We want to sell a tracked, radio-controlled mower to the contractors and hire firms who keep road banks, dykes and solar parks. Today they send people onto slopes with brush cutters, and people get hurt. The operator stands off to one side with a handset. It has to cut 1,200 mm wide, do at least 3,000 m² an hour, and work on 45 degree banks. Cutting height should adjust from the handset between 20 and 230 mm. There's no socket on site, but topping up in the field is fine. If the radio drops, or somebody at the machine hits a stop, everything has to stop, cutter included.

It travels on a small trailer, so keep it within 2.25 m long and 1.85 m wide. Keep it under 1.05 m high for low branches and under 500 kg. Lashing hooks need a 25 mm hole, two at each end. The track drives run on 48 V, like the rest of our customers' kit, and each must stand 280 N m at its output. Expect rain, mud, stumps and careless hire users. One person does the daily service, so no cover over 25 kg, which is our handling limit. Openings near moving parts follow ISO 13857.

We'll build 200 a year and I'd like a works cost of about €9,000. We're a sheet-metal and welding shop with a lathe. We have no stamping press, and tooling money for only a few small, simple tools.

## Design

## What a 45 degree bank asks for

I size the drives on 450 kg, my estimate with everything fitted. The slope pulls 450 × 9.81 × sin 45° = 3.1 kN. The track's cords run at 14 × 48 / 2π = 107 mm radius on the sprocket, so each sprocket needs 3.1 kN × 0.107 / 2 = 166 N m before rolling losses.

Heavy growth 1.2 m wide gets an allowance of 15 kW, to be tested. At 3 km/h the swath covers 3,600 m² an hour before overlaps.

## Where the cutter and the power go

| Choice | Option | At the brief's limits | Result |
|---|---|---|---|
| Cutter | Ahead of the tracks | 1.33 m of deck plus 1.88 m of track = 3.2 m | Too long |
| | Between the tracks | 1,250 mm between tracks, 1,228 mm over the deck's sides | Chosen |
| Power | Batteries alone | 15 kWh is 63 lead blocks of 0.24 kWh: 378 kg for one hour | Leaves 122 kg for the machine |
| | Petrol engine for cutter and generator, electric tracks | 53 N m at 3,600 rpm = 20 kW | Chosen; size still open |
| Engine place | On the frame | Deck travel of 130 mm each way over 300 mm between belt centres tilts the belt 23° each way | Belt won't run |
| | On the deck | Belt centres never change; the lift carries the engine | Chosen |
| Rotors | Two small | Second spindle, bearings and pulley | Costs more |
| | One | One spindle, one belt | Chosen |

The height limit favours a vertical-shaft engine. At the highest cut its screen guard reaches 865 mm and still clears the sloping hatch by 15 mm.

## Track drives

A 2 kW, 48 V motor gives 6.4 N m at 3,000 rpm. Through a 40:1 worm reducer at 73% that is 186 N m and 75 rpm, against the 166 N m needed. That leaves 20 N m for rolling loss. A spring-applied brake on each motor is to hold the machine when power goes; its torque, not specified yet, must exceed 166 / 40 = 4.2 N m.

At the 280 N m peak, the 28 mm shaft has a 24 mm core under its key seat: 16 × 280,000 / (π × 24³) = 103 MPa of shear. The track's pull of 2.6 kN and its 1.5 kN of tension bend it by 161 N m at the sprocket, another 119 MPa. Together that is √(119² + 3 × 103²) = 214 MPa, against 650 MPa of yield in 42CrMo4. The bending reverses each turn: 75 MPa on the full 28 mm, times 3 for the key seat's notch, is 225 MPa against a fatigue limit near 400 MPa. Each key carries 280,000 / 14 = 20 kN over 72 × 3 mm, or 93 MPa, against 250 MPa of yield in common ductile iron.

The shaft runs in a 6007 on the inner side and a 6205 on the outer. These two locate it, and it floats 1 mm each way in the reducer's hollow output. Weld errors within that 1 mm therefore cannot load the bearings endwise.

Each track runs over four rubber-tyred wheels on dead axles, without springs. Springs would cost money, and at 3 km/h I accept the harsher ride. The idler sits in a sliding fork. An M16 screw moves it through 60 mm and an M8 screw clamps it.

## Lifting the deck with its engine

Four equal 260 mm cranks keep the deck level and swing 30° up and down, which gives 260 mm of travel. Tie rods link the front and rear cross shafts, and two 3 kN push rods turn the front one.

Deck and engine are about 134 kg. At the lowest cut the push rods' effective lever shrinks to 127 mm: 1,315 N × 260 × cos 30° / 127 = 2.3 kN, against 6 kN from the pair. The geometry uses 149.9 mm of the rods' 150 mm stroke, so none is spare.

## Cutter and stones

The belt steps 3,600 rpm down by 59/140 to 1,517 rpm, which is 95 m/s at the tips. Two blades swing on pivots, so they can fold back from a stump. The side walls are 4 mm S355, 9 mm outside the blades' circle. Outlets or rubber flaps at the front and rear would leave openings only about 60 mm from the blades, so rims of the same steel close both ends, 55 mm outside the circle. All the walls reach 3 mm below the blades. An electromagnetic clutch-brake stops the rotor when its coil loses current.

## Making 200 a year without a stamping press

| Pieces | Material | Process | What it asks of the shape |
|---|---|---|---|
| Main frame | S235 tube, 50 × 50 | Saw, drill, weld | Sleeves where bolts cross a tube |
| Track frames | S235 and S355 plate | Laser, brake, weld | Drive seats bored in line after welding |
| Deck | S235 top, S355 walls | Laser, roll, weld | Single-curved walls |
| Hood, fenders | Aluminium 5052-H32, 2 mm | Laser, brake, weld | Flat facets |
| Wheel cups, hubs | DC01, S235 | Spin, turn, weld | Round cups, one size |
| Tyres | Natural rubber | Compression mould | One small mould for all 16 |
| Sprockets | Ductile iron | Sand cast, bore, broach | 2° draft, parted at the middle |
| Drive shafts; axles, spindle | 42CrMo4; C45 | Turn, mill key seats | Tapped ends |
| Blades | 42CrMo4 | Laser, form, harden, grind | Formed while soft |
| Top rollers; shaft blocks | PA6; acetal | Turn; mill | Sleeves carry the blocks' bolt load |
| Flaps, curtain | EPDM | Cut from sheet | Flat |

Cost keeps the frame in mild steel and the batteries lead-acid. Lithium would save mass that the 500 kg limit doesn't ask us to save. Aluminium goes where a person lifts: the hood comes to about 23 kg, and steel sheet would put it far over 25 kg.

Engine, clutch, generator, motors, reducers, push rods, tracks, belts, bearings and switchgear are bought.

## Wiring and stops

Four 12 V, 20 Ah blocks make the 48 V supply. A fifth feeds starter, clutch, lift and control. Cables follow the rails through glands and hang in loops to the moving deck. The stop button breaks every relay coil, which drops the drive contactor, ignition, clutch and lift. The receiver has a failsafe for lost signal. A hung board could still hold the relays in, so the receiver has its own stop relay in series with the button, at extra cost. One of its two antennas sits under the nose, to hear the operator where the hood shades the rear one.

## Building and servicing

Weld and coat the frames, then build the track units and the deck on the bench. Bolt the tracks to the frame, fit motors and fenders, and raise the deck from below. Cross shafts, push rods, batteries, control box and harness follow. The hood goes on last, with four M8 bolts from below.

Daily engine and fuel checks go through the roof hatch. The pick-up in the 7 L tank follows the fuel on a slope. At 20 kW and 0.35 kg/kWh a fill lasts about 45 minutes.

## Check against the brief

Two needs below are still missed, work away from a socket and ISO 13857, and the model that follows has no answer to either. Both hold up its release.

- **Cut 1,200 mm:** met. With the blades straight out, their corners sweep 2 × √(600² + 30²) = 1,201 mm; blades 2 mm shorter would miss the cut by 2.5 mm, so their drawing may allow 0.7 mm short at most. Swung back a little, a corner reaches 400 + √(200² + 30²) = 602 mm from the spindle, still 8 mm inside the side walls.
- **Height of cut 20 to 230 mm:** met, 5 to 265 mm.
- **3,000 m² an hour:** not shown. The 3,600 leaves 10 minutes an hour for overlaps, turns and refuelling, to be timed.
- **45 degree banks:** the drives cover the slope's pull on a straight climb, with 20 N m a sprocket left for rolling loss. Whether that is enough is to be tested, as are turning on the slope, grip, tipping and engine lubrication. Makers commonly limit such engines to 20 to 30 degrees of tilt, so this one needs an oil system approved for 45.
- **Work away from a socket:** missed on long steep climbs. Refuelling keeps the engine going, but steep climbs outrun the generator. The generator, its belt, leads and fuse must carry the climb's 96 A, or 3 × 96 / 56 = 5.1 kW. With 15 kW for the cutter that is over the engine's 20 kW, so the engine's size has to be worked out again, along with its room under the hatch and the weight it adds to the climb.
- **Stops:** the button breaks the circuit directly. On lost radio the receiver's failsafe opens its stop relay in the same circuit, whatever the control board does. Failsafe, relay and board, and the stopping times, are to be tested.
- **Length, width, height:** met, 2,005 × 1,662 × 952 mm with the hatch shut. The width is over the sprocket shafts' end bolts.
- **500 kg:** met on paper. The specification carries 396.9 kg and my fuller estimate is 450 kg; the larger engine and generator must fit in the 50 kg left. Weigh the first machine.
- **Lashing:** met, four eyes with 30 mm holes. The nose overhangs the front pair, so hoist by slings under the track beams.
- **48 V:** met, four 12 V blocks in series feed both drives.
- **280 N m:** met in shaft and keys; the reducer, sprocket and track are to be tested.
- **25 kg covers:** about 23 kg for the hood, to be weighed.
- **Rain, mud, hire users:** the control box has a gasket and glands, and the ball bearings have seals. How all this stands washing and rough use is to be tested.
- **ISO 13857:** missed under the deck's edge. The engine screen guard's 6 mm slots at 10 mm distance comply, and the deck's walls have no openings. The gap to the ground stays: 20 − 3 = 17 mm at the lowest cut asked for and 230 − 3 = 227 mm at the highest, with the blades within 60 mm. Even a 17 mm gap needs 120 mm. What keeps hands and feet out of it has to be worked out. Whether tall growth gets in under the closed front rim, and clippings get out, is to be tested. The rest is to be assessed.
- **€9,000, few tools:** not costed; parts, hours and the tools for tyres, cups and sprockets have to be priced before release. Mild steel, lead-acid blocks, one rotor, unsprung wheels and few tools serve it.

Other weak spots:

- A 45 degree climb at the drives' rated torque draws 96 A while the generator gives 56 A, so the 20 Ah blocks last half an hour at best.
- One belt carries all the cutter's power, and its life needs testing. Tables rate a plain B belt on a 118 mm pulley far below 15 kW, so the maker must rate the aramid one, or the drive needs more belts.
- The skids under the reducers are only 89 mm off the ground.
- The deck does not float over bumps.
- Stumps and stones taller than the cut meet the front rim before the blades. What the rim and the lift then stand is to be tested.

design.py (build123d, millimetres) builds the pieces and their assembly, and ends with product, the parts list, where each made piece names the folder of its shop programs. Its other words: bodies: what moves as one, the first standing still; joins: how the copies of a body hold; joints: a tree, each at 0 in the pose drawn; stops: copies that meet at the end of a range; loops: pins that close a linkage; couples: gears, screws, belts and cables; springs: their two ends; cables: drawn only; order: each copy with the way it comes from, and how far; show: about six seconds of the product at work; bends: pressed aside as the other moves; yearly: how many are made in a year; spec: the ratings, loads, sizes and flows of such a product; drives: what moves each axis; tools: tool points with their payload. Part 1 of 4:

FILE: design.py
"""Tracked radio-controlled slope mower with a 1200 mm cut. x runs across, y toward the rear, z up."""

from collections import defaultdict
from functools import cache
from itertools import pairwise, product as grid
from math import asin, atan2, cos, degrees, dist, hypot, pi, radians, sin, sqrt, tan

from build123d import *


SIDES = (1, -1)  # left, right
clear = {3: 3.4, 4: 4.5, 5: 5.5, 6: 6.6, 8: 9, 10: 11, 12: 13.5, 16: 17}  # clearance holes
edge_break = 0.5
key_w, key_h, key_sunk, keyed_d = 8, 7, 4, 28  # DIN 6885 parallel key and its bore
keyed_shaft_d = keyed_d - 0.02
key_reach = keyed_d / 2 + 3.3
washer_t, small_washer_d, large_washer_d, large_washer_hole, wedge_t = 6, 33, 44, 12, 2.5
wide_washers = {8: (8.4, 23, 4), 10: (10.5, 30, 2.5)}  # DIN 6340 and ISO 7093: bore, outside, thickness
clinch_holes = {6: 8.7, 8: 10.5}
wheel_bearing, roller_bearing = (20, 47, 14, 28.6), (15, 32, 9, 20.4)  # 6204, 6002: bore, outside, width, inner ring
drive_bearing, inner_bearing, spindle_bearing = (25, 52, 15, 33.6), (35, 62, 14, 43.7), (30, 62, 16, 40.3)  # 6205, 6007, 6206
seat_fit = 0.02

# Main frame
tube, tube_wall, leg_wall = 50, 2, 3
frame_top, rail_x, rail_front, rail_rear = 500, 525, -670, 1040
frame_z, rail_in, rail_out = frame_top - tube / 2, rail_x - tube / 2, rail_x + tube / 2
battery_members, box_members = (rail_front + tube / 2, -495), (800, rail_rear - tube / 2)
tray_bolt_x, vent_d, sleeve_d, sleeve_wall, rail_cap_t = 235, 6, 14, 2.5, 6
leg_z, leg_spread = 205, 440
flange_w, flange_h, flange_t, flange_holes = 120, 80, 8, list(grid((-45, 45), (-22, 22)))
eye_w, eye_h, eye_d, eye_t, front_eye_x = 42, 45, 30, 8, 250
outrigger_ys, outrigger_l, outrigger_root, outrigger_tip, outrigger_t = (-620, 190, 980), 264, 44, 14, 3
loom_x, loom_z, loom_ys, loom_eye_r, loom_t = 474, 424, (-400, -110, 380, 720), 28, 2.5

track_x, track_w, band_t, lug_h, track_pitch = 725, 200, 22, 18, 48
horn_in, horn_out, horn_h, window_w, window_l = 12.5, 27, 22, 24, 27
wheel_r, wheel_pitch, beam_y = 85, 380, 204
wheel_z = wheel_r + band_t + lug_h
wheel_ys = [beam_y + (k - 1.5) * wheel_pitch for k in range(4)]
leg_ys = [beam_y - leg_spread, beam_y + leg_spread]
beam_half, beam_t, beam_top, beam_end, lobe_r, scallop_z = 75, 3, 255, 585, 45, 158
beam_in = beam_half - beam_t
bulkhead_dy, bulkhead_tip, bulkhead_t = 32, 22, 2.5
cup_t, cup_in, cup_out, cup_r, tyre_t, tyre_w = 2.5, 30, 67, 4, 5, 26
cup_rim = wheel_r - tyre_t
hub_seat_d, cup_hole, hub_d, hub_bore, spacer_l, spacer_d = 54, 54.4, 57, 42.8, 5, 27
idler_y, idler_z, idler_r, idler_t = -596, 280, 105, 12
idler_windows, idler_window_d, idler_window_r, fork_window = 6, 46, 66, (70, 34)
fork_in, fork_t, fork_r, yoke_y, yoke_t, yoke_h = 42, 6, 38, -470, 8, 76
slider_wall, slider_rear, slider_play, nut_plate_t = 3, -170, 0.7, 16  # the play takes the tube's tolerance and the coat
guide_t, guide_front, guide_rear, slot_ys, slot_w = 3, -381, -75, (-330, -230, -130), 16
tension_travel, tension_left, post_y, post_t = 60, 15, -30, 10
clamp_y = slot_ys[1] - tension_travel / 2 + tension_left
roller_y, roller_z, roller_r, roller_half, roller_waist, roller_flange = 200, 332, 55, 68, 28, 38
roller_post_t, roller_post_lap = 6, 40
guide_roller_y, guide_roller_z, guide_roller_r, guide_roller_u, guide_roller_w = 630, 307, 25, 54, 42  # under the outer half of the top run
# The sprocket stands at the centre of the track's rear turn
sprocket_y, sprocket_z, teeth, root_r, tip_r, sprocket_t, sprocket_hub = 1000, 185, 14, 97, 114, 18, 45
sprocket_draft, sprocket_boss, tooth_foot, tooth_tip, spokes, spoke_window_d, spoke_window_r = 2, 56, 21, 10, 6, 45, 59
inner_spacer_d, shaft_taper_l = 42, 10  # the spacer bears on the 6007's inner ring alone, and the shaft's taper centres it
cord_r = teeth * track_pitch / (2 * pi)
cheek_t, cheek_r, cheek_front = 6, 80, 712
cheek_slot, cheek_slot_at, cheek_arc_r, cheek_arc, cheek_arc_w = (120, 14), (-135, 34), 61, 44, 12
cheek_out = beam_half + cheek_t
cap_d, cap_t, cap_spigot, cap_pcd = 96, 10, 64, 80
cap_out = cheek_out + cap_t

# Track drives: size 075 worm reducer and upright motor
reducer_x, reducer_half, hollow_half, worm_offset, reducer_ratio = 435, 56, 60, 75, 40
reducer_pcd, reducer_flange_d, reducer_flange_t, torque_tube_d, torque_tube_wall = 115, 140, 8, 70, 6
reducer_pilot, pilot_h, tube_hole, tube_spigot, driver_hole = 95, 3, torque_tube_d + 0.3, 4, 15
motor_seat, motor_flange, motor_bolts, motor_pilot, motor_h, motor_shaft_d = 112, 110, 46, 95, 250, 19  # 110 frame
flange_gap = track_x - cheek_out - reducer_x - reducer_half - reducer_flange_t
torque_tube_l = tube_spigot + flange_gap + inner_bearing[2]
hollow_u = reducer_x - track_x
reducer_float = 1  # each way: the shaft's own bearings locate it, and it slides in the hollow output
reducer_seat = (hollow_u - hollow_half - reducer_float, hollow_u + hollow_half + reducer_float)
drive_key_l, drive_key_us = 80, (0, hollow_u)
gusset_l, gusset_tip, gusset_t = 245, 12, 3
skid_line, skid_w, skid_t, skid_bend, skid_web_t = [(-215, -10), (-128, -93), (45, -93), (95, -45)], 120, 3, 6, 4  # y and z from the sprocket's axis

# Hood: sizes of its inner faces
hood_t, hood_bend, soft_bend, fender_bend = 2, 4, 10, 5
nose_x, nose_y, nose_bottom, nose_top = 355, -850, 540, 815
side_x, corner_y, side_bottom, side_top = 562, -692, 501, 803
ridge_x, ridge_y, ridge_z = 445, 170, 945
crown_y, crown_z, tail_y, tail_z = 830, 850, 1045, 660
side_windows = [(879, 684, 146, 80), (877, 570, 142, 108)]  # y, z, length, height
cover_lap = 8
panel_notch = (300, 625)  # half width and top of the opening for the switches
leaf = [(0, -301), (28, -359), (40, -350), (40, -425), (81, -387), (84, -403), (126, -393), (109, -445),
        (125, -446), (72, -509), (92, -530), (73, -542), (76, -568), (4, -545), (4, -615)]
baffle_half, baffle_front, baffle_rear, baffle_drop = 160, -760, -270, 9
hatch_half, hatch_front, hatch_rear, hatch_corner, hatch_gap = 378, 88, 585, 45, 3  # down the slope from the ridge
hatch_hole, hatch_cols, hatch_rows, hatch_dx, hatch_dv, hatch_first = 26, 13, 14, 52, 27, 163
ledge_t, ledge_in, ledge_out, hatch_rib_h, hatch_rib_t, chin_lap = 2, 10, 28, 20, 3, 24
hinge_x, hinge_w, hinge_leaf, hinge_t, hinge_r, hinge_holes, hatch_open = 146, 60, 26, 8, 7, (18, 18), 110
hinge_v, latch_v = hatch_front + hatch_gap / 2, hatch_rear + 19
lamp_z, lamp_slot_h, lamp_wrap, lens_h, lens_t, led_t = 670, 80, 191, 52, 6, 3
lamp_stud_l, lamp_plate_t, lamp_plate_h, lamp_bend, lamp_studs = 8, 1.5, 132, 10, list(grid((-280, 280), (-54, 54)))
lamp_sill, bezel_h, bezel_t = lamp_z - lamp_slot_h / 2, (lamp_slot_h - lens_h) / 2 - 1, lamp_stud_l + hood_t
lamp_lead_x, lamp_plug_l = 320, 16
tab_t, tab_l, tab_heel, tab_h, tab_ys = 3, 60, 18, 40, (-400, 990)

# Fenders: the lip ends above the track's lugs
fender_t, fender_out, fender_lip, fender_flange = 2, 824, 62, 48
fender_nose = [(-720, frame_top), (-776, 481), (-802, 438)]
fender_rear, fender_tail, tail_lean = 1078, 60, 17
fender_bolt_ys = (-570, -160, 250, 540, 860)
flap_t, flap_l, flap_w, flap_bolt, flap_bolt_xs, flap_strip_t = 4, 250, 256, 32, (-100, 0, 100), 6
flap_head, flap_strip_h = 18, 20

# Curtain under the nose
curtain_y, curtain_bottom, curtain_flaps, curtain_pitch, curtain_bar_t, curtain_bar_h = -515, 260, 5, 140, 6, 26
curtain_w, curtain_z = curtain_flaps * curtain_pitch, frame_top - tube - curtain_bar_h / 2
curtain_slit, strip_t = 4, 2
curtain_post_w, curtain_post_leg, curtain_post_t = 50, 14, 2
curtain_bolts = [((k - (curtain_flaps - 1) / 2) * curtain_pitch, 0) for k in range(curtain_flaps)]

# Deck lift
lift_travel, lowest_cut, cut_height, arm_l, tie_arm, lever_l, lever_lean = 260, 5, 195, 260, 190, 150, 20
shaft_ys, shaft_z, shaft_d, shaft_wall, shaft_half = (-60, 740), 540, 30, 5, 534.5
mid_cut = lowest_cut + lift_travel / 2
arm_swing = degrees(asin(lift_travel / 2 / arm_l))
arm_angle = degrees(asin((cut_height - mid_cut) / arm_l))
pin_d, pin_hole, pin_play, bush_d, bush_flange, clip_d, clip_t = 11.95, 12.2, 0.3, 14, 2, 10, 1.2
hanger_x, hanger_t, crank_t, lever_t, shim_t = 400, 5, 8, 6, 3
crank_rib_t, crank_rib_root, crank_rib_tip, crank_rib_end = 5, 27, 6, 225
tie_d, tie_wall, tie_tap, tie_inset, rod_end_w, rod_end_l, rod_end_thread, thin_nut_h = 16, 3, 30, 36, 16, 54, 33, 6  # M12 rod ends, DIN ISO 12240-4
crank_boss_r, crank_eye_r, crank_fillet, lever_boss_r, lever_eye_r = 31, 19, 25, 28, 16
crank_x = hanger_x + shim_t + bush_flange
tie_x = crank_x + crank_t + shim_t
push_x, push_eye, push_gap, anchor_z = 458, 20, 21, 535
pad_l, pad_w, pad_t, block_l, block_w, block_h, block_bolts, block_depth = 100, 36, 10, 90, 40, 60, 30, 30
block_sleeve_d, block_sleeve_wall = 12, 1.5
shaft_span = shaft_ys[1] - shaft_ys[0]

# Deck: heights above the cutting edge, y from the spindle
# Steel closes the deck all round to below the blades; the side walls run out to the end rims on tangents
cut, deck_r, deck_top, deck_t, rim_t, rim_bottom = 1200, 660, 120, 2, 4, -3
wall_r, wall_t, wall_angle = 610, 4, 28
rim_r = deck_r - rim_t
wall_run = sqrt(rim_r ** 2 - wall_r ** 2)
rim_angle = 90 - wall_angle - degrees(atan2(wall_run, wall_r))
horn_ys, horn_z = (-505, -505 + shaft_span), shaft_z - mid_cut
deck_y = shaft_ys[0] - arm_l * cos(radians(arm_angle)) - horn_ys[0]
hanger_foot, hanger_web, horn_base, horn_eye_r, hanger_hole = 440, 60, 150, 21, 66
brace_at, deck_gland = (-425, 270), (105, 172)
rib_w, rib_h, rib_y, doubler_t = 40, 20, 95, 8
doubler_w = 2 * rib_y - rib_w - 2

# Cutter and engine
housing_d, housing_flange_d, housing_flange_t, housing_pcd, housing_bottom = 76, 128, 10, 104, 57
housing_top = deck_top + doubler_t + housing_flange_t
spindle_spacer_l, spindle_spacer_d, spindle_hub_l, spindle_key_l = 3, 39, 34, 28
spindle_z, spindle_seat = (housing_bottom + housing_top) / 2, (housing_top - housing_bottom) / 2
spindle_half = spindle_seat + spindle_spacer_l + spindle_hub_l - 1
spindle_key_z = spindle_half - spindle_key_l / 2 - 2
carrier_z, carrier_t, carrier_w, carrier_hub_d, blade_pivot = 25, 8, 110, 50, 400
carrier_hub_z = housing_bottom - spindle_spacer_l - spindle_hub_l
blade_t, blade_w, blade_bend, blade_crank, blade_hole, blade_edge, blade_bevel, blade_land = 5, 60, 13, 19, 24.4, 112, 25, 0.5
blade_l = cut / 2 - blade_pivot  # the corners sweep just over the cut
blade_heel, blade_ramp, wing_w, wing_angle, wing_inset, pivot_hole, carrier_end_r = 32, (50, 92), 36, 24, 12, 18, 30
blade_bush_l, pivot_washer_t = carrier_z - blade_crank + 0.3, 6
engine_y, engine_z, engine_bolts, crank_d, crank_key, crank_end, crank_shoulder = 300, 273, 90, 25.4, 6.35, 151, 263  # 1 inch shaft
plate_t, plate_front, plate_rear, plate_flange, plate_half, plate_hole = 4, 150, 470, 38, 392, 170
plate_bolts, seat_l, seat_w, seat_t = list(grid((-372, 372), (plate_front + 30, plate_rear - 30))), 45, 36, 10
crank_bolt_d, crank_bolt_l, crank_bolt_pitch, crank_tap = 11.11, 31.75, 1.27, 34  # 7/16-20 UNF
belt_z, clutch_pr, blade_pulley_pr, jockey_r, jockey_z = 163, 59, 140, 38, 149
# The jockey bears on the slack run. As drawn the belt's pitch line is 1290; between the arm's stops it goes from 1249 to 1320
jockey_pivot, jockey_arm_l, jockey_angle, jockey_stops = (95, 360), 173, -102, (-110, -82)
jockey_arm_t, jockey_eye_r, jockey_tail, jockey_tail_w, spring_arm = 6, 18, 48, 20, 203
jockey_hub_d, shoulder_d, shoulder_l, shoulder_thread, bracket_t, stop_pin_d, stop_pin_l, stop_pin_r = 24, 12, 25, 16, 10, 8, 30, 40
# The spring gives 3 N/mm from 50 N at its free length of 222: 250 N as fitted, which pulls the slack run to 250 N
spring_wire, spring_d, spring_l, spring_z, spring_angle, post_d, post_head, spring_lug_t, spring_lug_hole = 3.6, 26, 288, 137, 173, 10, 16, 4, 7
hook_angle = 40
b_belt, a_belt, groove_angle = (17, 11), (13, 8), 38  # top width and depth of B and A sections
charge_z, pulley_w, crank_pulley_pr, generator_pulley_pr = 248, 30, 50, 40
generator_x, generator_ears, generator_shaft_d, generator_key, generator_slide = 300, 88, 19, 6, 36
tongue_y, tongue_w, tongue_root, tongue_l, stop_front, stop_half, tab_z = 118, 16, 44, 58, 76, 106, 218
guard_t, cover_half, cover_front, cover_top, cover_foot, cover_studs = 1.5, 190, -160, 197, 30, [(-207, 40), (207, 40)]
apron_screws, apron_screw_z, clutch_lead_at = (-280, 280), -24, (-212, 205)
tank_at, tank_size, tank_bolts = (-300, 310), (150, 232, 238), list(grid((-50, 50), (-85, 85)))
tank_wall, tank_tap_y, tank_tap_h, tank_barb = 3, -50, 8, 26
screen_top, screen_gap, screen_slot = 315, 10, 6  # slot and distance to ISO 13857
solenoid_at, solenoid_ears = (240, 162), 32
port_x, port_y, port_z, port_bolts, can_y, can_z, can_r, shield_xs = 110, -260, 95, 25, -345, 20, 47, (-110, 110)
pipe_x, pipe_d, pipe_wall, pipe_bend, pipe_mouth, pipe_spigot = 255, 32, 1.5, 58, 261, 25
pipe_zs, pipe_turn_y, pipe_end, wrap_t, wrap_ys, arrester_l, arrester_lap = (167, 150), 536, 700, 4, (20, 476), 80, 25
pipe_foot_y, pipe_foot_t, pipe_stud = 605, 2, (34, 621)
shield_l, shield_t, shield_face, shield_reach, shield_h, shield_gap = 270, 1.2, 56, 38, 124, 14

# Batteries and control box
battery, batteries, battery_spacer = (77, 181, 167), 5, (60, 120, 4)  # 12 V 20 Ah blocks
battery_pitch = battery[0] + battery_spacer[2]
battery_y, tray_t, tray_wall, clamp_t, clamp_x = sum(battery_members) / 2, 3, 35, 2, (batteries * battery_pitch + battery_spacer[2]) / 2 + 4
clamp_l, clamp_w, clamp_lip, clamp_pad_t = 2 * clamp_x + 36, 44, 18, 3
box_t, box_half, box_front, box_rear, box_h, lid_gap, lid_lip = 2, 345, 782, 1030, 120, 0.2, 24
box_floor, box_y = frame_top + box_t, (box_front + box_rear) / 2
lid_screws, lid_screw_z, pilot_d = (-90, 90), 108, 3.2
gasket_w, gasket_t, gasket_squeeze = 10, 6, 2
lid_z = box_h + gasket_t - gasket_squeeze
gland_d, gland_bore, floor_gland, wall_gland = 40, 30, (170, 872), (925, 55)
driver_x, driver_h, terminal_x, driver_holes = 265, 66, 223, list(grid((-45, 45), (-75, 75)))
relay_at, fuse_at, contactor_at, receiver_at = (-85, 870), (20, 870), (100, 870), (45, 965)
relay_holes, fuse_holes, contactor_holes = [(0, -38), (0, 38)], [(-21, 0), (21, 0)], [(0, -36), (0, 36)]
bus_at, bus_holes, shunt_at, shunt_holes, stud_dx = (105, 932), [(-22, 0), (22, 0)], (30, 932), [(-35, 0), (35, 0)], 18
stop_relay_at, stop_relay_holes, stop_relay_h = (-175, 950), [(-21, 0), (21, 0)], 24
board_at, board_l, board_w, board_t, standoff_l = (-75, 962), 120, 80, 1.6, 10
board_holes = list(grid((-board_l / 2 + 5, board_l / 2 - 5), (-board_w / 2 + 5, board_w / 2 - 5)))
board_plugs = {"supply": (-52, 16), "relays": (-22, -33), "left driver": (34, -33), "right driver": (-52, -12), "receiver": (53, 0), "stop": (-26, 33), "sensors": (4, 33),
               "throttle": (42, 34)}
panel_z, stop_x, antenna_x, isolator_xs, panel_hole, antenna_hole = 62, -175, 30, (85, -25), 22.4, 6.6  # 22 mm panel devices
breaker_x, breaker_body, breaker_holes = 160, (48, 40, 35), [(-31, 0), (31, 0)]
front_antenna_x, antenna_drop, antenna_tab_t = -400, 24, 3

UP, DOWN, REAR, FRONT = (0, 0, 1), (0, 0, -1), (0, 1, 0), (0, -1, 0)
BASE = (Align.CENTER, Align.CENTER, Align.MIN)


# ---------------------------------------------------------------- features

def on_x(x, y, z, way=1):
    """A place whose axis runs across the machine."""
    return Location(Plane((x, y, z), x_dir=(0, 1, 0), z_dir=(way, 0, 0)))


def on_y(x, y, z, way=1):
    return Location(Plane((x, y, z), x_dir=(1, 0, 0), z_dir=(0, way, 0)))


def on_z(x, y, z, way=1):
    return Location(Plane((x, y, z), x_dir=(1, 0, 0), z_dir=(0, 0, way)))


def polar(r, angle):
    return r * cos(radians(angle)), r * sin(radians(angle))


def bolt_circle(d):
    return [polar(d / 2, 45 + 90 * k) for k in range(4)]


def rod(d, z0, z1, at=((0, 0),), mode=Mode.ADD):
    """Round bosses along z."""
    with Locations(*[(x, y, min(z0, z1)) for x, y in at]):
        Cylinder(d / 2, abs(z1 - z0), align=BASE, mode=mode)


def bore(d, z0, z1, at=((0, 0),)):
    rod(d, z0, z1, at, Mode.SUBTRACT)


def block(xs, ys, zs, r=0, mode=Mode.ADD):
    """A block between those limits, its upright edges rounded to r."""
    with BuildSketch(Plane((sum(xs) / 2, sum(ys) / 2, min(zs)))) as plan:
        w, h = abs(xs[1] - xs[0]), abs(ys[1] - ys[0])
        RectangleRounded(w, h, r) if r else Rectangle(w, h)
    extrude(plan.sketch, abs(zs[1] - zs[0]), mode=mode)


def drill(d, places, depth):
    """Holes square to a sheet, reaching depth to each side of their places."""
    with Locations(*places):
        Cylinder(d / 2, 2 * depth, mode=Mode.SUBTRACT)


def chamfered(profile, size=edge_break):
    """A turned section (r, z), drawn anticlockwise, with its square outside corners broken."""
    points = []
    for a, b, c in zip(profile[-1:] + profile, profile, profile[1:] + profile[:1]):
        come, go = (Vector(b) - Vector(a)).normalized(), (Vector(c) - Vector(b)).normalized()
        if b[0] and come.cross(go).Z > 0.99:
            points += [(b[0] - size * come.X, b[1] - size * come.Y), (b[0] + size * go.X, b[1] + size * go.Y)]
        else:
            points.append(b)
    return points


def turn(profile, mode=Mode.ADD):
    with BuildSketch(Plane.XZ) as section:
        Polygon(*profile, align=None)
    revolve(section.sketch, Axis.Z, mode=mode)


def steps(outside, inside=()):
    """The section of a stepped round piece, from rows of (diameter, from z, to z)."""
    rim = [(d / 2, z) for d, *zs in outside for z in zs]
    hollow = [(d / 2, z) for d, *zs in inside for z in zs] or [(0, rim[0][1]), (0, rim[-1][1])]
    return chamfered(rim + hollow[::-1])


def bore_profile(d, z0, z1, both=False):
    """The section of a bore with a lead-in at z1, or at both ends."""
    foot = [(d / 2 + edge_break, z0), (d / 2, z0 + edge_break)] if both else [(d / 2, z0)]
    return [(0, z0), *foot, (d / 2, z1 - edge_break), (d / 2 + edge_break, z1), (0, z1)]


def tap_end(d, z, way, depth):
    """A blind tapped hole in the end at z, with the drill's run-on and point."""
    core = {8: 6.8, 10: 8.5}[d] / 2
    turn([(0, z), (d / 2, z), (d / 2, z - way * depth), (core, z - way * depth), (core, z - way * (depth + 6)),
          (0, z - way * (depth + 6 + core * tan(radians(20))))], Mode.SUBTRACT)


def key_seat(z, length):
    """DIN 6885 seat in a keyed shaft, on its +x side."""
    with BuildSketch(Plane.YZ.offset(keyed_d / 2 - key_sunk)) as seat:
        with Locations((0, z)):
            SlotOverall(length, key_w, rotation=90)
    extrude(seat.sketch, key_h, mode=Mode.SUBTRACT)


def keyway(z0, z1, width=key_w, reach=key_reach):
    block((0, reach), (-width / 2, width / 2), (z0, z1), mode=Mode.SUBTRACT)


def clipped(points, origin, way):
    """The part of a polygon that lies toward way from origin."""
    kept = []
    for a, b in pairwise(points + points[:1]):
        da, db = (a - origin).dot(way), (b - origin).dot(way)
        if da >= 0:
            kept.append(a)
        if da * db < 0:
            kept.append(a + (b - a) * (da / (da - db)))
    return kept


def fold(t, r, thick, base, *flanges):
    """Sheet metal of thickness t and bend radius r, from the corners of its panels on one face of the sheet.

    The base is thickened toward `thick`; a flange's first two corners lie on an edge of an earlier panel.
    """
    drawn = [[Vector(p) for p in panel] for panel in (base, *flanges)]
    middles = [sum(panel, Vector()) / len(panel) for panel in drawn]
    normal = (drawn[0][0] - middles[0]).cross(drawn[0][1] - middles[0]).normalized()
    normals, panels, bends = [normal if normal.dot(Vector(thick)) > 0 else -normal], list(drawn), []
    for k, (a, b, *_) in enumerate(drawn[1:], 1):
        along = (b - a).normalized()
        parent = next(i for i in range(k) if sum((p - a).cross(along).length < 1e-4 for p in drawn[i]) > 1)
        back, out = ((m - a - along * (m - a).dot(along)).normalized() for m in (middles[parent], middles[k]))
        n, angle, axis = normals[parent], (-back).get_angle(out), out.cross(back).normalized()
        radius = r + t if out.dot(n) > 0 else -r
        setback = abs(radius) * tan(radians(angle / 2))
        normals.append(n.rotate(Axis((0, 0, 0), axis), angle))
        panels[parent] = clipped(panels[parent], a + back * setback, back)
        panels[k] = clipped(panels[k], a + out * setback, out)
        bends.append((a, along, n, angle, Axis(a + back * setback + n * radius, axis), setback, (parent, back), (k, out)))
    solids = [Solid.extrude(Face(Wire.make_polygon(panel)), n * t) for panel, n in zip(panels, normals)]
    for a, along, n, angle, axis, setback, *ends in bends:
        spans = [[(p - a).dot(along) for p in panels[i] if abs((p - a).dot(way) - setback) < 1e-4] for i, way in ends]
        p, q = (a + ends[0][1] * setback + along * s for s in (max(map(min, spans)), min(map(max, spans))))
        solids.append(Solid.revolve(Face(Wire.make_polygon([p, q, q + n * t, p + n * t])), angle, axis))
    add(solids[0].fuse(*solids[1:], tol=1e-4).clean())


def ribbon(line, width):
    """Panels for fold: a strip that follows line, with the vector width centred on it."""
    half = Vector(width) / 2
    return [[Vector(a) - half, Vector(a) + half, Vector(b) + half, Vector(b) - half] for a, b in pairwise(line)]


def tray(half_x, half_y, height, inset):
    """Panels for fold: a floor on z = 0 and four walls that stop inset short of the corners."""
    x, y = half_x - inset, half_y - inset
    return [[(-half_x, -half_y, 0), (half_x, -half_y, 0), (half_x, half_y, 0), (-half_x, half_y, 0)],
            *[[(s * half_x, -y, 0), (s * half_x, y, 0), (s * half_x, y, height), (s * half_x, -y, height)] for s in SIDES],
            *[[(-x, s * half_y, 0), (x, s * half_y, 0), (x, s * half_y, height), (-x, s * half_y, height)] for s in SIDES]]


def wrap(wheels, lift=0):
    """The closed line round wheels (x, y, r), anticlockwise and lift further out; a negative r bears on its back."""
    wheels = [(x, y, r + lift) for x, y, r in wheels]
    normals = [degrees(atan2(b[1] - a[1], b[0] - a[0]) + asin((a[2] - b[2]) / dist(a[:2], b[:2]))) - 90 for a, b in pairwise(wheels + wheels[:1])]
    touch = lambda wheel, angle: Vector(*wheel[:2]) + Vector(*polar(wheel[2], angle))
    edges = []
    for k, (wheel, leave) in enumerate(zip(wheels, normals)):
        come = normals[k - 1]
        turned = (leave - come) % 360 - 360 * (wheel[2] < 0)
        edges.append(Edge.make_three_point_arc(touch(wheel, come), touch(wheel, come + turned / 2), touch(wheel, leave)))
        edges.append(Edge.make_line(touch(wheel, leave), touch(wheels[(k + 1) % len(wheels)], leave)))
    return Wire(edges)


def link(*eyes):
    """The outline of a flat link round eyes (x, y, r), given anticlockwise."""
    add(Face(wrap(list(eyes))))


def holes(d, points):
    with Locations(*points):
        Circle(d / 2, mode=Mode.SUBTRACT)


def square_tube(w, h, wall, length):
    """Cold-formed hollow section along z, about its middle."""
    with BuildSketch() as section:
        RectangleRounded(w, h, 2 * wall)
        RectangleRounded(w - 2 * wall, h - 2 * wall, wall, mode=Mode.SUBTRACT)
    extrude(section.sketch, length / 2, both=True)


def ring_sector(r, t, z0, z1, angle, middle=0, mode=Mode.ADD):
    """Rolled sheet: inside radius r, over angle to each side of middle."""
    with BuildSketch(Plane.XZ.rotated((0, 0, middle - angle))) as section:
        with Locations((r + t / 2, (z0 + z1) / 2)):
            Rectangle(t, z1 - z0)
    revolve(section.sketch, Axis.Z, 2 * angle, mode=mode)


# ---------------------------------------------------------------- hood and fenders

def facet_x(z):
    return side_x + (ridge_x - side_x) * (z - side_top) / (ridge_z - side_top)


def bonnet_z(y):
    return nose_top + (ridge_z - nose_top) * (y - nose_y) / (ridge_y - nose_y)


def chamfer_point(share):
    y = nose_y + share * (corner_y - nose_y)
    return nose_x + share * (side_x - nose_x), y, bonnet_z(y)


def mirrored(points):
    """A symmetric panel from the corners of its left half; it starts with its front edge."""
    return [(-points[0][0], *points[0][1:]), *points, *[(-x, y, z) for x, y, z in points[:0:-1]]]


def nose_line(back, wrapped, z):
    """The plan of the nose, back behind its inner face and reaching wrapped along each corner."""
    way = Vector(side_x - nose_x, corner_y - nose_y).normalized()
    knee = Vector(nose_x - back * tan(atan2(way.Y, way.X) / 2), nose_y + back, z)
    end = Vector(nose_x, nose_y, z) + way * wrapped + Vector(-way.Y, way.X) * back
    return [(-end.X, end.Y, z), (-knee.X, knee.Y, z), tuple(knee), tuple(end)]


misses = [facet_x(z) - x for x, _, z in map(chamfer_point, (0, 1))]
brow = chamfer_point(misses[0] / (misses[0] - misses[1]))  # where bonnet, side facet and corner meet
ridge, crown = (ridge_x, ridge_y, ridge_z), (facet_x(crown_z), crown_y, crown_z)
shoulder = (side_x, crown_y + (tail_y - crown_y) * (crown_z - side_top) / (crown_z - tail_z), side_top)
corner, tail = (side_x, corner_y, side_top), (side_x, tail_y, tail_z)
bonnet_slope, roof_slope = atan2(ridge_z - nose_top, ridge_y - nose_y), atan2(crown_z - ridge_z, crown_y - ridge_y)
bonnet = Pos(0, nose_y, nose_top) * Rot(degrees(bonnet_slope), 0, 0)
roof = Pos(0, ridge_y, ridge_z) * Rot(degrees(roof_slope), 0, 0)
hatch_size = (2 * hatch_half, hatch_rear - hatch_front)
hatch_v = (hatch_front + hatch_rear) / 2
fixed_holes = [(s * hinge_x + k * hinge_holes[0], hinge_v - hinge_holes[1]) for s, k in grid(SIDES, SIDES)] + [(0, latch_v)]
hatch_screws = [(s * hinge_x + k * hinge_holes[0], hinge_v + hinge_holes[1]) for s, k in grid(SIDES, SIDES)]


def up_bonnet(y):
    return (y - nose_y) / cos(bonnet_slope)


@cache
def make_hood_top():
    with BuildPart() as top:
        fold(hood_t, soft_bend, UP,
             mirrored([(nose_x, nose_y, nose_top), brow, ridge]),
             mirrored([ridge, crown]),
             mirrored([crown, shoulder, tail]),
             mirrored([tail, (side_x, tail_y, side_bottom)]))
        with BuildSketch(Plane(bonnet)):  # leaf-shaped air inlet
            Polygon(*[(x, up_bonnet(y)) for x, y in leaf], *[(-x, up_bonnet(y)) for x, y in leaf[:0:-1]], align=None)
        with BuildSketch(Plane(roof)):
            with Locations((0, hatch_v)):
                RectangleRounded(*hatch_size, hatch_corner)
            with Locations(*fixed_holes):
                Circle(clear[5] / 2)
        with BuildSketch(Plane.XZ.offset(-tail_y)):
            with Locations((0, side_bottom)):
                RectangleRounded(2 * panel_notch[0], 2 * (panel_notch[1] - side_bottom), 15)
        extrude(amount=2 * hood_t, both=True, mode=Mode.SUBTRACT)
    return top.part


def nose_band(low, high, corners, lap=0):
    """The nose between two heights, with its wings out to those corners, and laps behind them."""
    edge = [(nose_x, nose_y, low), (nose_x, nose_y, high)]
    panels = [edge + corners] + [corners + [(x, y + lap, z) for x, y, z in corners[::-1]]] * bool(lap)
    with BuildPart() as band:
        fold(hood_t, hood_bend, FRONT, mirrored(edge), *[[(s * x, y, z) for x, y, z in panel] for s in SIDES for panel in panels])
    return band.part


@cache
def make_hood_chin():
    x, y, _ = chamfer_point(1 - hood_t / (side_x - nose_x))  # its laps lie inside the hood's sides
    return nose_band(nose_bottom, lamp_sill, [(x, y, lamp_sill), (x, y, side_bottom)], chin_lap)


@cache
def make_hood_nose():
    with BuildPart() as nose:
        add(nose_band(lamp_sill, nose_top, [brow, corner, (side_x, corner_y, lamp_sill)]))
        with BuildSketch(Plane.XY.offset(lamp_z)):  # slot for the light bar
            Polygon(*[p[:2] for p in nose_line(-10, lamp_wrap, 0) + nose_line(10, lamp_wrap, 0)[::-1]], align=None)
        extrude(amount=lamp_slot_h / 2, both=True, mode=Mode.SUBTRACT)
    return nose.part


@cache
def make_left_hood_side():
    with BuildPart() as side:
        fold(hood_t, hood_bend, (1, 0, 0),
             [(side_x, corner_y, side_bottom), (side_x, tail_y, side_bottom), tail, shoulder, corner],
             [corner, shoulder, crown, ridge, brow])
        with BuildSketch(Plane.YZ.offset(side_x)):  # the upper window lets air out; a cover backs the lower one
            for y, z, length, height in side_windows:
                with Locations((y, z)):
                    RectangleRounded(length, height, 6)
        extrude(amount=2 * hood_t, both=True, mode=Mode.SUBTRACT)
    return side.part


@cache
def make_right_hood_side():
    return mirror(make_left_hood_side(), Plane.YZ)


@cache
def make_window_cover():
    _, _, length, height = side_windows[1]
    with BuildPart() as cover:
        with BuildSketch():
            RectangleRounded(length + 2 * cover_lap, height + 2 * cover_lap, cover_lap)
        extrude(amount=hood_t)
    return cover.part


@cache
def make_leaf_baffle():
    """Catches the rain that comes through the leaf and sheds it ahead of the batteries; air passes its open ends."""
    length = up_bonnet(baffle_rear) - up_bonnet(baffle_front)
    line = [(-baffle_half, 0, 0), (-baffle_half, 0, -baffle_drop), (baffle_half, 0, -baffle_drop), (baffle_half, 0, 0)]
    with BuildPart() as baffle:
        fold(hood_t, hood_t, (-1, 0, 0), *ribbon(line, (0, length, 0)))
    return baffle.part


@cache
def make_hatch_ledge():
    with BuildPart() as ledge:
        with BuildSketch():
            with Locations((0, hatch_v)):
                RectangleRounded(*[s + 2 * ledge_out for s in hatch_size], hatch_corner + ledge_out)
                RectangleRounded(*[s - 2 * ledge_in for s in hatch_size], hatch_corner - ledge_in, mode=Mode.SUBTRACT)
            holes(clear[5], fixed_holes)
        extrude(amount=-ledge_t)
    return ledge.part


@cache
def make_hatch():
    vents = [((k - (hatch_cols - 1 - row % 2) / 2) * hatch_dx, hatch_first + row * hatch_dv)
             for row in range(hatch_rows) for k in range(hatch_cols - row % 2)]
    with BuildPart() as hatch:
        with BuildSketch():
            with Locations((0, hatch_v)):
                RectangleRounded(*[s - 2 * hatch_gap for s in hatch_size], hatch_corner - hatch_gap)
            holes(hatch_hole, vents)
            holes(clear[5], hatch_screws)
        extrude(amount=hood_t)
    return hatch.part


@cache
def make_hatch_rib():
    """Runs back from a hinge, on edge under the hatch."""
    half = hatch_size[1] / 2 - ledge_in - 2
    with BuildPart() as rib:
        with BuildSketch():
            Polygon((-half, 0), (-half, -6), (2 * hatch_rib_h - half, -hatch_rib_h), (half - 6 * hatch_rib_h, -hatch_rib_h), (half, -6), (half, 0), align=None)
        extrude(amount=hatch_rib_t / 2, both=True)
    return rib.part


def hinge_plate(way):
    block((-hinge_w / 2, hinge_w / 2), (way * (hinge_r + 0.5), way * hinge_leaf), (0, hinge_t), 3)
    bore(5, 0, hinge_t, [(s * hinge_holes[0], way * hinge_holes[1]) for s in SIDES])


@cache
def make_hinge_base():
    """Fixed leaf of the friction hinge, with the pin and a stop for the open hatch."""
    face = [Vector(0, v, hinge_t - hinge_r).rotate(Axis.X, hatch_open) + Vector(0, 0, hinge_r) for v in (hinge_r + 1, hinge_r + 4)]
    with BuildPart() as base:
        hinge_plate(-1)
        for s in SIDES:
            block((s * 10.1, s * hinge_w / 2), (-hinge_r - 4, 0), (0, hinge_t))
            with Locations(on_x(s * 10.1, 0, hinge_r, s)):
                Cylinder(hinge_r, hinge_w / 2 - 10.1, align=BASE)
            with BuildSketch(Plane.YZ.offset(s * 20)):
                Polygon((0, hinge_r), *[(p.Y, p.Z) for p in face], (-hinge_r - 4, hinge_t - 1), align=None)
            extrude(amount=4, both=True)
        with Locations(on_x(0, 0, hinge_r)):
            Cylinder(3, hinge_w)
    return base.part


@cache
def make_hinge_leaf():
    with BuildPart() as flap:
        hinge_plate(1)
        block((-10, 10), (0, hinge_r + 4), (0, hinge_t))
        with Locations(on_x(0, 0, hinge_r)):
            Cylinder(hinge_r, 20)
            Cylinder(3.03, 20, mode=Mode.SUBTRACT)
    return flap.part


@cache
def make_latch_post():
    with BuildPart() as post:
        turn([(0, 0), (13, 0), (13, 2), (6, 2), (6, 14), (10, 14), (10, 19), (0, 19)])
        bore(5, 0, 9)
    return post.part


@cache
def make_latch_button():
    with BuildPart() as button:
        block((-18, 18), (-44, 16), (2.1, 18), 5)
        block((-12, 12), (-42, -26), (0.05, 3), 3)
        bore(12.1, 2, 18)
        bore(20.4, 13.9, 18)
    return button.part


def lamp_layer(t, r, back, wrapped, height, thick):
    left, middle, right = ribbon(nose_line(back, wrapped, 0), (0, 0, height))
    fold(t, r, thick, middle, right, left[::-1])


@cache
def make_lamp_carrier():
    with BuildPart() as carrier:
        lamp_layer(lamp_plate_t, lamp_bend - lamp_plate_t, lamp_stud_l, lamp_wrap + 20, lamp_plate_h, REAR)
        drill(clear[5], [on_y(x, nose_y + lamp_stud_l, z) for x, z in lamp_studs], 4)
        drill(10, [on_y(lamp_lead_x, nose_y + lamp_stud_l, 0)], 4)
    return carrier.part


@cache
def make_led_strip():
    with BuildPart() as strip:
        lamp_layer(led_t, lamp_bend, lamp_stud_l, lamp_wrap - 5, lens_h - 4, FRONT)
        with Locations(on_y(lamp_lead_x, nose_y + lamp_stud_l, 0)):
            Cylinder(4, lamp_plug_l, align=BASE)  # socket, unplugged when the hood comes off
    return strip.part


@cache
def make_lens():
    with BuildPart() as lens:
        lamp_layer(lens_t, lamp_bend + led_t, lamp_stud_l - led_t, lamp_wrap - 3, lens_h, FRONT)
    return lens.part


@cache
def make_lamp_bezel():
    """One above the lens and one below, flush with the nose; they seal the slot."""
    with BuildPart() as bezel:
        lamp_layer(bezel_t, lamp_bend, lamp_stud_l, lamp_wrap - 3, bezel_h, FRONT)
    return bezel.part


@cache
def make_weld_stud():
    with BuildPart() as stud:
        rod(10, 0, lamp_stud_l)
        bore(5, 0.8, lamp_stud_l)
    return stud.part


@cache
def make_hood_tab():
    """Lies on the rail and against the hood's side."""
    reach = side_x - rail_x
    with BuildPart() as tab:
        fold(tab_t, hood_bend, UP, *ribbon([(-tab_heel, 0, 0), (reach, 0, 0), (reach, 0, tab_h)], (0, tab_l, 0)))
        bore(clinch_holes[8], 0, tab_t)
    return tab.part


fender_x = (rail_out + fender_out) / 2
fender_back = Pos(0, fender_rear, frame_top) * Rot(tail_lean - 90, 0, 0)  # y runs down the tail, z out of it


@cache
def make_left_fender():
    front, inset = fender_nose[0][0], fender_bend + fender_t + 0.5
    width = (fender_out - rail_out - 2 * fender_t - 1, 0, 0)
    end = (fender_back * Pos(0, fender_tail)).position
    lip_z, flange_z = frame_top - fender_lip, frame_top - fender_flange
    nose = [(front + 2, frame_top), (front + 2, frame_top - inset), (front - 3 * inset, frame_top - inset), *fender_nose[1:]]
    with BuildPart() as fender:
        fold(fender_t, fender_bend, DOWN,
             [(rail_out, front, frame_top), (fender_out, front, frame_top), (fender_out, fender_rear, frame_top), (rail_out, fender_rear, frame_top)],
             [(fender_out, y, z) for y, z in [(fender_rear - inset, frame_top), *nose, (end.Y - inset, lip_z), (end.Y - inset, end.Z)]],
             [(rail_out, y, z) for y, z in [(rail_rear, frame_top), *nose, (rail_front, flange_z), (rail_rear, flange_z)]],
             *ribbon([(fender_x, y, z) for y, z in fender_nose], width),
             *ribbon([(fender_x, fender_rear, frame_top), (fender_x, end.Y, end.Z)], width))
        drill(clinch_holes[8], [on_x(rail_out, y, frame_z) for y in fender_bolt_ys], 4)
        for y in outrigger_ys:
            block((rail_out, rail_out + inset + 1), (y - outrigger_t - 1, y + outrigger_t + 1), (flange_z, frame_top), mode=Mode.SUBTRACT)
        drill(clear[6], [fender_back * Pos(fender_x + x, flap_bolt) for x in flap_bolt_xs], 4)
    return fender.part


@cache
def make_right_fender():
    return mirror(make_left_fender(), Plane.YZ)


@cache
def make_mud_flap():
    with BuildPart() as flap:
        block((-flap_w / 2, flap_w / 2), (-flap_head, flap_l - flap_head), (-flap_t, 0), 8)
        bore(clear[6], -flap_t, 0, [(x, 0) for x in flap_bolt_xs])
    return flap.part


def curtain_bar(t, h, hole):
    with BuildPart() as bar:
        block((-curtain_w / 2, curtain_w / 2), (-h / 2, h / 2), (0, t))
        bore(hole, 0, t, curtain_bolts)
    return bar.part


@cache
def make_curtain_bar():
    return curtain_bar(curtain_bar_t, curtain_bar_h, 6)


@cache
def make_curtain_strip():
    return curtain_bar(strip_t, curtain_bar_h - 4, clear[6])


@cache
def make_curtain():
    hem = curtain_bottom - curtain_z
    with BuildPart() as curtain:
        block((-curtain_w / 2, curtain_w / 2), (hem, curtain_bar_h / 2 - 2), (0, flap_t))
        bore(clear[6], 0, flap_t, curtain_bolts)
        for x, _ in curtain_bolts[1:]:
            block((x - (curtain_pitch + curtain_slit) / 2, x - (curtain_pitch - curtain_slit) / 2), (hem, -2 * curtain_bar_h), (0, flap_t), mode=Mode.SUBTRACT)
    return curtain.part


@cache
def make_curtain_post():
    """Hangs at an end of the curtain, and fends brush off its edge."""
    half = curtain_post_w / 2
    line = [(-half, -curtain_post_leg, 0), (-half, 0, 0), (half, 0, 0), (half, -curtain_post_leg, 0)]
    with BuildPart() as post:
        left, web, right = ribbon(line, (0, 0, frame_top - tube - curtain_bottom))
        fold(curtain_post_t, curtain_post_t, FRONT, web, right, left[::-1])
    return post.part


@cache
def make_flap_strip():
    with BuildPart() as strip:
        block((-flap_w / 2, flap_w / 2), (-flap_strip_h / 2, flap_strip_h / 2), (-flap_strip_t, 0), 3)
        bore(6, -flap_strip_t, 0, [(x, 0) for x in flap_bolt_xs])
    return strip.part


# ---------------------------------------------------------------- main frame

rail_y = (rail_front + rail_rear) / 2
leg_l, leg_arm_l = frame_top - leg_z - tube / 2, track_x - beam_half - flange_t - rail_out


@cache
def make_rail():
    """Along z; its y is upright in the machine."""
    with BuildPart() as rail:
        square_tube(tube, tube, tube_wall, rail_rear - rail_front)
        drill(sleeve_d, [on_x(0, 0, y - rail_y) for y in fender_bolt_ys] + [on_y(0, 0, y - rail_y) for y in tab_ys], tube)
    return rail.part


@cache
def make_cross_member():
    with BuildPart() as member:
        square_tube(tube, tube, tube_wall, 2 * rail_in)
        drill(sleeve_d, [on_y(0, 0, s * tray_bolt_x) for s in SIDES], tube)
    return member.part


@cache
def make_crush_sleeve():
    """Carries a bolt's load across the hollow section."""
    with BuildPart() as sleeve:
        rod(sleeve_d, -tube / 2, tube / 2)
        bore(sleeve_d - 2 * sleeve_wall, -tube / 2, tube / 2)
    return sleeve.part


@cache
def make_rail_cap():
    """Closes a rail's end; at the rear it carries an eye for lashing, winching and towing."""
    with BuildPart() as cap:
        with BuildSketch():
            RectangleRounded(tube - tube_wall, tube - tube_wall, 1.5 * tube_wall)
            holes(vent_d, [(tube / 2 - 1.5 * vent_d, 0)])
        extrude(amount=rail_cap_t)
    return cap.part


@cache
def make_leg():
    with BuildPart() as leg:
        square_tube(tube, tube, leg_wall, leg_l)
    return leg.part


@cache
def make_leg_arm():
    with BuildPart() as arm:
        square_tube(tube, tube, leg_wall, leg_arm_l)
    return arm.part


@cache
def make_leg_flange():
    with BuildPart() as flange:
        with BuildSketch():
            RectangleRounded(flange_w, flange_h, 10)
            holes(clear[10], flange_holes)
            holes(20, [(0, 0)])  # drains the arm
        extrude(amount=flange_t / 2, both=True)
    return flange.part

def lug(width, height, r, hole, t):
    """Stands on y = 0, with its eye height above."""
    with BuildPart() as piece:
        with BuildSketch():
            link((0, height, r), (0, 0, width / 2))
            split(bisect_by=Plane.XZ, keep=Keep.BOTTOM)
            holes(hole, [(0, height)])
        extrude(amount=t / 2, both=True)
    return piece.part


@cache
def make_lifting_eye():
    return lug(eye_w, eye_h, eye_d / 2 + 12, eye_d, eye_t)


@cache
def make_antenna_tab():
    return lug(30, antenna_drop, 10, antenna_hole, antenna_tab_t)


@cache
def make_outrigger():
    """Carries the fender, which rests on its top edge."""
    with BuildPart() as arm:
        with BuildSketch():
            Polygon((0, 0), (0, -outrigger_root), (outrigger_l, -outrigger_tip), (outrigger_l, 0), align=None)
        extrude(amount=outrigger_t / 2, both=True)
    return arm.part


@cache
def make_loom_hanger():
    """Welded to the rail's inner face; a gland in its eye grips the cables."""
    reach, rise = rail_in - loom_x, frame_top - tube - loom_z
    with BuildPart() as hanger:
        with BuildSketch():
            link((0, 0, loom_eye_r), (reach - 4, frame_z - loom_z + 6, 12))
            with Locations((reach, rise - 14)):
                Rectangle(tube, 2 * tube, align=(Align.MIN, Align.MIN), mode=Mode.SUBTRACT)
            holes(gland_d + 0.5, [(0, 0)])
        extrude(amount=-loom_t)
    return hanger.part


# ---------------------------------------------------------------- track units: y and z as in the machine, x from the track's middle

track_wheels = [(sprocket_y, sprocket_z, root_r), (guide_roller_y, guide_roller_z, guide_roller_r), (roller_y, roller_z, roller_r), (idler_y, idler_z, idler_r),
                (wheel_ys[0], wheel_z, wheel_r), (wheel_ys[-1], wheel_z, wheel_r)]


@cache
def make_track():
    """Rubber track 200 x 48, with steel cords, a bar and two guide horns to each link, and staggered lugs."""
    cord, sunk = wrap(track_wheels, cord_r - root_r), cord_r - root_r
    links = 2 * round(cord.length / track_pitch / 2)
    start = cord.param_at_point((sprocket_y + cord_r, sprocket_z))

    def at(k):  # x along the track, y outward from its inner face
        share = (start + k / links) % 1
        way = cord.tangent_at(share)
        return Location(cord.position_at(share), degrees(atan2(way.Y, way.X)) + 180) * Pos(0, -sunk)

    def row(x0, x1, stations, foot, top, y0, y1, shift=0):
        with BuildPart() as blocks:
            with BuildSketch(Plane.YZ.offset(min(x0, x1))):
                Polygon((shift - foot / 2, y0), (shift + foot / 2, y0), (shift + top / 2, y1), (shift - top / 2, y1), align=None)
            extrude(amount=abs(x1 - x0))
        return [Plane.YZ.location * at(k) * Plane.YZ.location.inverse() * blocks.part.solid() for k in stations]

    bars = [k + 0.5 for k in range(links)]
    with BuildPart() as band:
        with BuildSketch(Plane.YZ):
            add(Face(wrap(track_wheels, band_t)))
            add(Face(wrap(track_wheels)), mode=Mode.SUBTRACT)
        extrude(amount=track_w / 2, both=True)
        with BuildSketch(Plane.YZ):  # middle groove
            add(Face(wrap(track_wheels, band_t + 1)))
            add(Face(wrap(track_wheels, band_t - 4)), mode=Mode.SUBTRACT)
        extrude(amount=5, both=True, mode=Mode.SUBTRACT)
    blocks = []
    for s in SIDES:
        blocks += row(s * horn_in, s * horn_out, bars, 21, 10, 3, -horn_h)
        blocks += row(s * 30, s * track_w / 2, bars[s > 0::2], 46, 26, band_t - 6, band_t + lug_h)
        blocks += row(s * 18, s * 38, bars[s > 0::2], 68, 48, band_t - 9, band_t + lug_h - 3, 8)
    return band.part.cut(*row(-window_w / 2, window_w / 2, range(links), window_l - 2, window_l + 3, -2, band_t + 2)).fuse(*blocks)


def beam_side(top):
    """The outline of the beam's sides, with a lobe round each axle."""
    axles, low = [y - beam_y for y in wheel_ys], wheel_z - lobe_r
    ends = [(axles[-1] + polar(lobe_r, 45)[0], wheel_z + polar(lobe_r, 45)[1]), (beam_end, wheel_z + 75), (beam_end, top)]
    dx, dz = polar(lobe_r, -50)
    with BuildSketch() as side:
        with BuildLine():
            Polyline(*ends, *[(-y, z) for y, z in ends[::-1]])
            for y in axles[1:-1]:
                ThreePointArc((y - dx, wheel_z + dz), (y, low), (y + dx, wheel_z + dz))
            for s in SIDES:
                ThreePointArc((s * (axles[-1] - dx), wheel_z + dz), (s * axles[-1], low), (s * ends[0][0], ends[0][1]))
            for a, b in pairwise(axles):
                ThreePointArc((a + dx, wheel_z + dz), ((a + b) / 2, scallop_z), (b - dx, wheel_z + dz))
        make_face()
        holes(clear[10], [(y, wheel_z) for y in axles])
    return side.sketch


@cache
def make_track_beam():
    """Top and outer side; the same piece, turned about, serves both tracks."""
    line = [(-beam_half, 0, beam_top), (beam_half, 0, beam_top), (beam_half, 0, wheel_z - lobe_r)]
    with BuildPart() as beam:
        fold(beam_t, beam_t, DOWN, *ribbon(line, (0, 2 * (wheel_ys[-1] - beam_y + lobe_r), 0)))
        extrude(Plane.YZ * beam_side(beam_top), beam_half + 1, both=True, mode=Mode.INTERSECT)
    return beam.part


@cache
def make_beam_web():
    """The inner side, which bolts to the legs."""
    with BuildPart() as web:
        extrude(beam_side(beam_top - beam_t), beam_t / 2, dir=UP, both=True)
        bore(clear[10], -beam_t, beam_t, [(s * leg_spread + y, leg_z + z) for s in SIDES for y, z in flange_holes])
    return web.part


@cache
def make_bulkhead():
    """Takes a leg's moment from the web across to the beam's outer side; its x points outward."""
    top, relief = beam_top - beam_t, 2 * beam_t
    with BuildPart() as bulkhead:
        with BuildSketch():
            Polygon((-beam_in, top), (-beam_in, leg_z - flange_h / 2), (beam_in, top - bulkhead_tip), (beam_in, top - relief), (beam_in - relief, top), align=None)
        extrude(amount=bulkhead_t / 2, both=True)
    return bulkhead.part


def hub_profile(half, middle):
    """Two bearing seats; the collar between middle[0] and middle[1] stops what is welded on."""
    seat, inner = wheel_bearing[1] - seat_fit, half - wheel_bearing[2]
    return steps([(hub_seat_d, -half, middle[0]), (hub_d, *middle), (hub_seat_d, middle[1], half)],
                 [(seat, -half, -inner), (hub_bore, -inner, inner), (seat, inner, half)])


def axle_profile(bearing, z0, collar, z1):
    d = bearing[0] - 0.01
    return steps([(d, z0, -collar), (bearing[0] + 4, -collar, collar), (d, collar, z1)])


def sleeve_profile(outside, inside, length):
    return steps([(outside, 0, length)], [(inside, 0, length)])


axle_thread = 22
road_hub = hub_profile(beam_in - spacer_l, (-cup_in, cup_in))
idler_hub = hub_profile(fork_in - spacer_l, (idler_t / 2, idler_t / 2 + 6))
road_axle = axle_profile(wheel_bearing, -beam_in, beam_in - spacer_l - wheel_bearing[2], beam_in)
idler_axle = axle_profile(wheel_bearing, -fork_in, fork_in - spacer_l - wheel_bearing[2], fork_in)
roller_axle = axle_profile(roller_bearing, -beam_half, roller_half - roller_bearing[2], roller_half - 0.2)
wheel_spacer = sleeve_profile(spacer_d, wheel_bearing[0] + 0.1, spacer_l)
roller_spacer = sleeve_profile(roller_bearing[0] + 5, roller_bearing[0] + 0.1, beam_half - roller_half)
sprocket_spacer = sleeve_profile(small_washer_d, drive_bearing[0] + 0.1, cap_out - drive_bearing[2] - sprocket_hub)
inner_spacer = sleeve_profile(inner_spacer_d, inner_bearing[0] + 0.1, cheek_out - inner_bearing[2] - sprocket_hub)
roller_seat = roller_half - roller_bearing[2]
top_roller = steps([(2 * roller_r, -roller_half, roller_half)],
                   [(roller_bearing[1] - 0.08, -roller_half, -roller_seat), (25, -roller_seat, roller_seat), (roller_bearing[1] - 0.08, roller_seat, roller_half)])
drive_shaft = steps([(keyed_shaft_d, *reducer_seat), (40, reducer_seat[1], -cheek_out),
                     (inner_bearing[0] + 0.01, -cheek_out, -sprocket_hub - 1 - shaft_taper_l), (keyed_shaft_d, -sprocket_hub - 1, sprocket_hub - 1),
                     (drive_bearing[0] + 0.01, sprocket_hub - 1, cap_out - 1)])
cap_seat = cap_t - drive_bearing[2]
bearing_cap = steps([(cap_spigot, cap_seat - 3, 0), (cap_d, 0, cap_t)], [(46, cap_seat - 3, cap_seat), (drive_bearing[1] - 0.01, cap_seat, cap_t)])


def turned(profile):
    with BuildPart() as piece:
        turn(profile)
    return piece.part


def axle(profile):
    with BuildPart() as piece:
        turn(profile)
        tap_end(10, max(z for _, z in profile), 1, axle_thread)
        tap_end(10, min(z for _, z in profile), -1, axle_thread)
    return piece.part


@cache
def make_road_hub():
    return turned(road_hub)


@cache
def make_idler_hub():
    return turned(idler_hub)


@cache
def make_road_axle():
    return axle(road_axle)


@cache
def make_idler_axle():
    return axle(idler_axle)


@cache
def make_roller_axle():
    return axle(roller_axle)


@cache
def make_wheel_spacer():
    return turned(wheel_spacer)


@cache
def make_roller_spacer():
    return turned(roller_spacer)


@cache
def make_sprocket_spacer():
    return turned(sprocket_spacer)


@cache
def make_inner_spacer():
    return turned(inner_spacer)


@cache
def make_wheel_cup():
    depth = cup_out - cup_in
    with BuildPart() as cup:
        rod(2 * cup_rim, 0, depth)
        fillet(cup.edges().group_by(Axis.Z)[0], cup_r + cup_t)
        bore(2 * (cup_rim - cup_t), cup_t, depth)
        fillet(cup.edges().filter_by(GeomType.CIRCLE).filter_by_position(Axis.Z, cup_t - 0.1, cup_t + 0.1), cup_r)
        bore(cup_hole, 0, cup_t)
    return cup.part


@cache
def make_tyre():
    with BuildPart() as tyre:
        rod(2 * wheel_r, -tyre_w / 2, tyre_w / 2)
        fillet(tyre.edges().filter_by(GeomType.CIRCLE), 2)
        bore(2 * cup_rim, -tyre_w / 2, tyre_w / 2)
    return tyre.part


@cache
def make_idler_disc():
    with BuildPart() as disc:
        with BuildSketch():
            Circle(idler_r)
            holes(cup_hole, [(0, 0)])
            holes(idler_window_d, [polar(idler_window_r, 360 * k / idler_windows) for k in range(idler_windows)])
        extrude(amount=idler_t / 2, both=True)
    return disc.part


@cache
def make_top_roller():
    with BuildPart() as roller:
        turn(top_roller)
        waist = roller_half - roller_flange  # the guide horns pass here
        turn([(roller_waist, -waist), (roller_r, -waist), (roller_r, waist), (roller_waist, waist)], Mode.SUBTRACT)
    return roller.part


@cache
def make_roller_post():
    return lug(90, roller_z - beam_top + roller_post_lap, 24, clear[10], roller_post_t)


@cache
def make_guide_post():
    return lug(56, guide_roller_z - beam_top, 14, clear[10], roller_post_t)


@cache
def make_guide_roller():
    return turned(steps([(2 * guide_roller_r, 2, guide_roller_w - 2)], [(22.1, 2, guide_roller_w - 2)]))


@cache
def make_fork_plate():
    """The idler's axle is at its origin."""
    back = yoke_y - idler_y
    with BuildPart() as plate:
        with BuildSketch():
            Circle(fork_r)
            with Locations((back / 2, 0)):
                Rectangle(back, 2 * fork_r)
            holes(clear[10], [(0, 0)])
            with Locations((back / 2 + 5, 0)):
                SlotOverall(*fork_window, mode=Mode.SUBTRACT)
        extrude(amount=fork_t / 2, both=True)
    return plate.part


@cache
def make_yoke():
    with BuildPart() as yoke:
        with BuildSketch():
            RectangleRounded(2 * (fork_in + fork_t + 6), yoke_h, 3)
            holes(12, [(0, 0)])
        extrude(amount=yoke_t)
    return yoke.part


slider_front = yoke_y + yoke_t
slider_y = (slider_front + slider_rear) / 2


@cache
def make_slider():
    """Drilled for the clamp screw on both sides, so that it serves both tracks."""
    with BuildPart() as slider:
        square_tube(tube, tube, slider_wall, slider_rear - slider_front)
        drill(clear[8], [on_x(0, 0, clamp_y - slider_y)], tube)
    return slider.part


@cache
def make_nut_plate():
    with BuildPart() as plate:
        half = (tube - slider_wall) / 2
        block((-half, half), (-half, half), (0, nut_plate_t), 1.5 * slider_wall)
        bore(16, 0, nut_plate_t)
    return plate.part


guide_half = tube / 2 + slider_play


@cache
def make_slider_guide():
    top = beam_top + tube + slider_play
    middle = (guide_front + post_y) / 2
    line = [(-guide_half, middle, beam_top), (-guide_half, middle, top), (guide_half, middle, top), (guide_half, middle, beam_top)]
    with BuildPart() as guide:
        left, cover, right = ribbon(line, (0, post_y - guide_front, 0))
        fold(guide_t, guide_t, UP, cover, right, left[::-1])
        for s in SIDES:  # the cover runs on as a strap to the screw post
            block((s * (guide_half - 2 * guide_t), s * tube), (guide_rear, post_y), (beam_top, top + guide_t), mode=Mode.SUBTRACT)
        with BuildSketch(Plane.YZ):
            with Locations(*[(y, idler_z) for y in slot_ys]):
                SlotOverall(tension_travel + 8, slot_w)  # the M8 clamp screw ends the travel
        extrude(amount=tube, both=True, mode=Mode.SUBTRACT)
    return guide.part


@cache
def make_screw_post():
    half = guide_half + guide_t
    with BuildPart() as post:
        block((-half, half), (0, tube + 2 * guide_t), (-post_t / 2, post_t / 2))
        chamfer(post.edges().filter_by(Axis.Z).group_by(Axis.Y)[-1], guide_t)
        bore(clear[16], -post_t, post_t, [(0, idler_z - beam_top)])
    return post.part


def cheek(hole):
    """The sprocket's axis is at its origin; a driver reaches the reducer's screws through the four outer holes."""
    front, top, bottom = cheek_front - sprocket_y, beam_top - sprocket_z - 12, wheel_z - sprocket_z + 42
    with BuildPart() as plate:
        with BuildSketch():
            link((0, 0, cheek_r), (front + 10, top - 10, 10), (front + 10, bottom + 10, 10))
            holes(hole, [(0, 0)])
            holes(driver_hole, bolt_circle(reducer_pcd))
        extrude(amount=cheek_t / 2, both=True)
    return plate.part


# The cap's seat, the inner bearing's seat and the reducer's pilot recess are bored in line once the track frame is welded
cap_bore, inner_seat, recess_d, recess_h = cap_spigot + 0.03, inner_bearing[1] - seat_fit, reducer_pilot + 0.05, pilot_h + 0.3


@cache
def outer_cheek_blank():
    with BuildPart() as plate:
        add(cheek(cap_spigot - 2))
        with BuildSketch():
            with Locations(cheek_slot_at):
                SlotOverall(*cheek_slot)
            SlotArc(Edge.make_circle(cheek_arc_r, start_angle=-cheek_arc / 2, end_angle=cheek_arc / 2), cheek_arc_w)
        extrude(amount=cheek_t, both=True, mode=Mode.SUBTRACT)
        bore(6, -cheek_t, cheek_t, bolt_circle(cap_pcd))
    return plate.part


@cache
def make_outer_cheek():
    with BuildPart() as plate:
        add(outer_cheek_blank())
        turn(bore_profile(cap_bore, -cheek_t / 2, cheek_t / 2), Mode.SUBTRACT)
    return plate.part


@cache
def make_inner_cheek():
    return cheek(tube_hole)


@cache
def make_torque_tube():
    with BuildPart() as piece:
        rod(torque_tube_d, 0, torque_tube_l)
        bore(torque_tube_d - 2 * torque_tube_wall, 0, torque_tube_l)
        turn(bore_profile(inner_seat, torque_tube_l - inner_bearing[2], torque_tube_l), Mode.SUBTRACT)
    return piece.part


@cache
def make_drive_gusset():
    """Lies ahead of the torque tube, and ties its far end to the cheek where that lies on the beam."""
    with BuildPart() as gusset:
        with BuildSketch():
            Polygon((0, 0), (-flange_gap, 0), (-flange_gap, -gusset_tip), (-gusset_tip, -gusset_l), (0, -gusset_l), align=None)
        extrude(amount=gusset_t / 2, both=True)
    return gusset.part
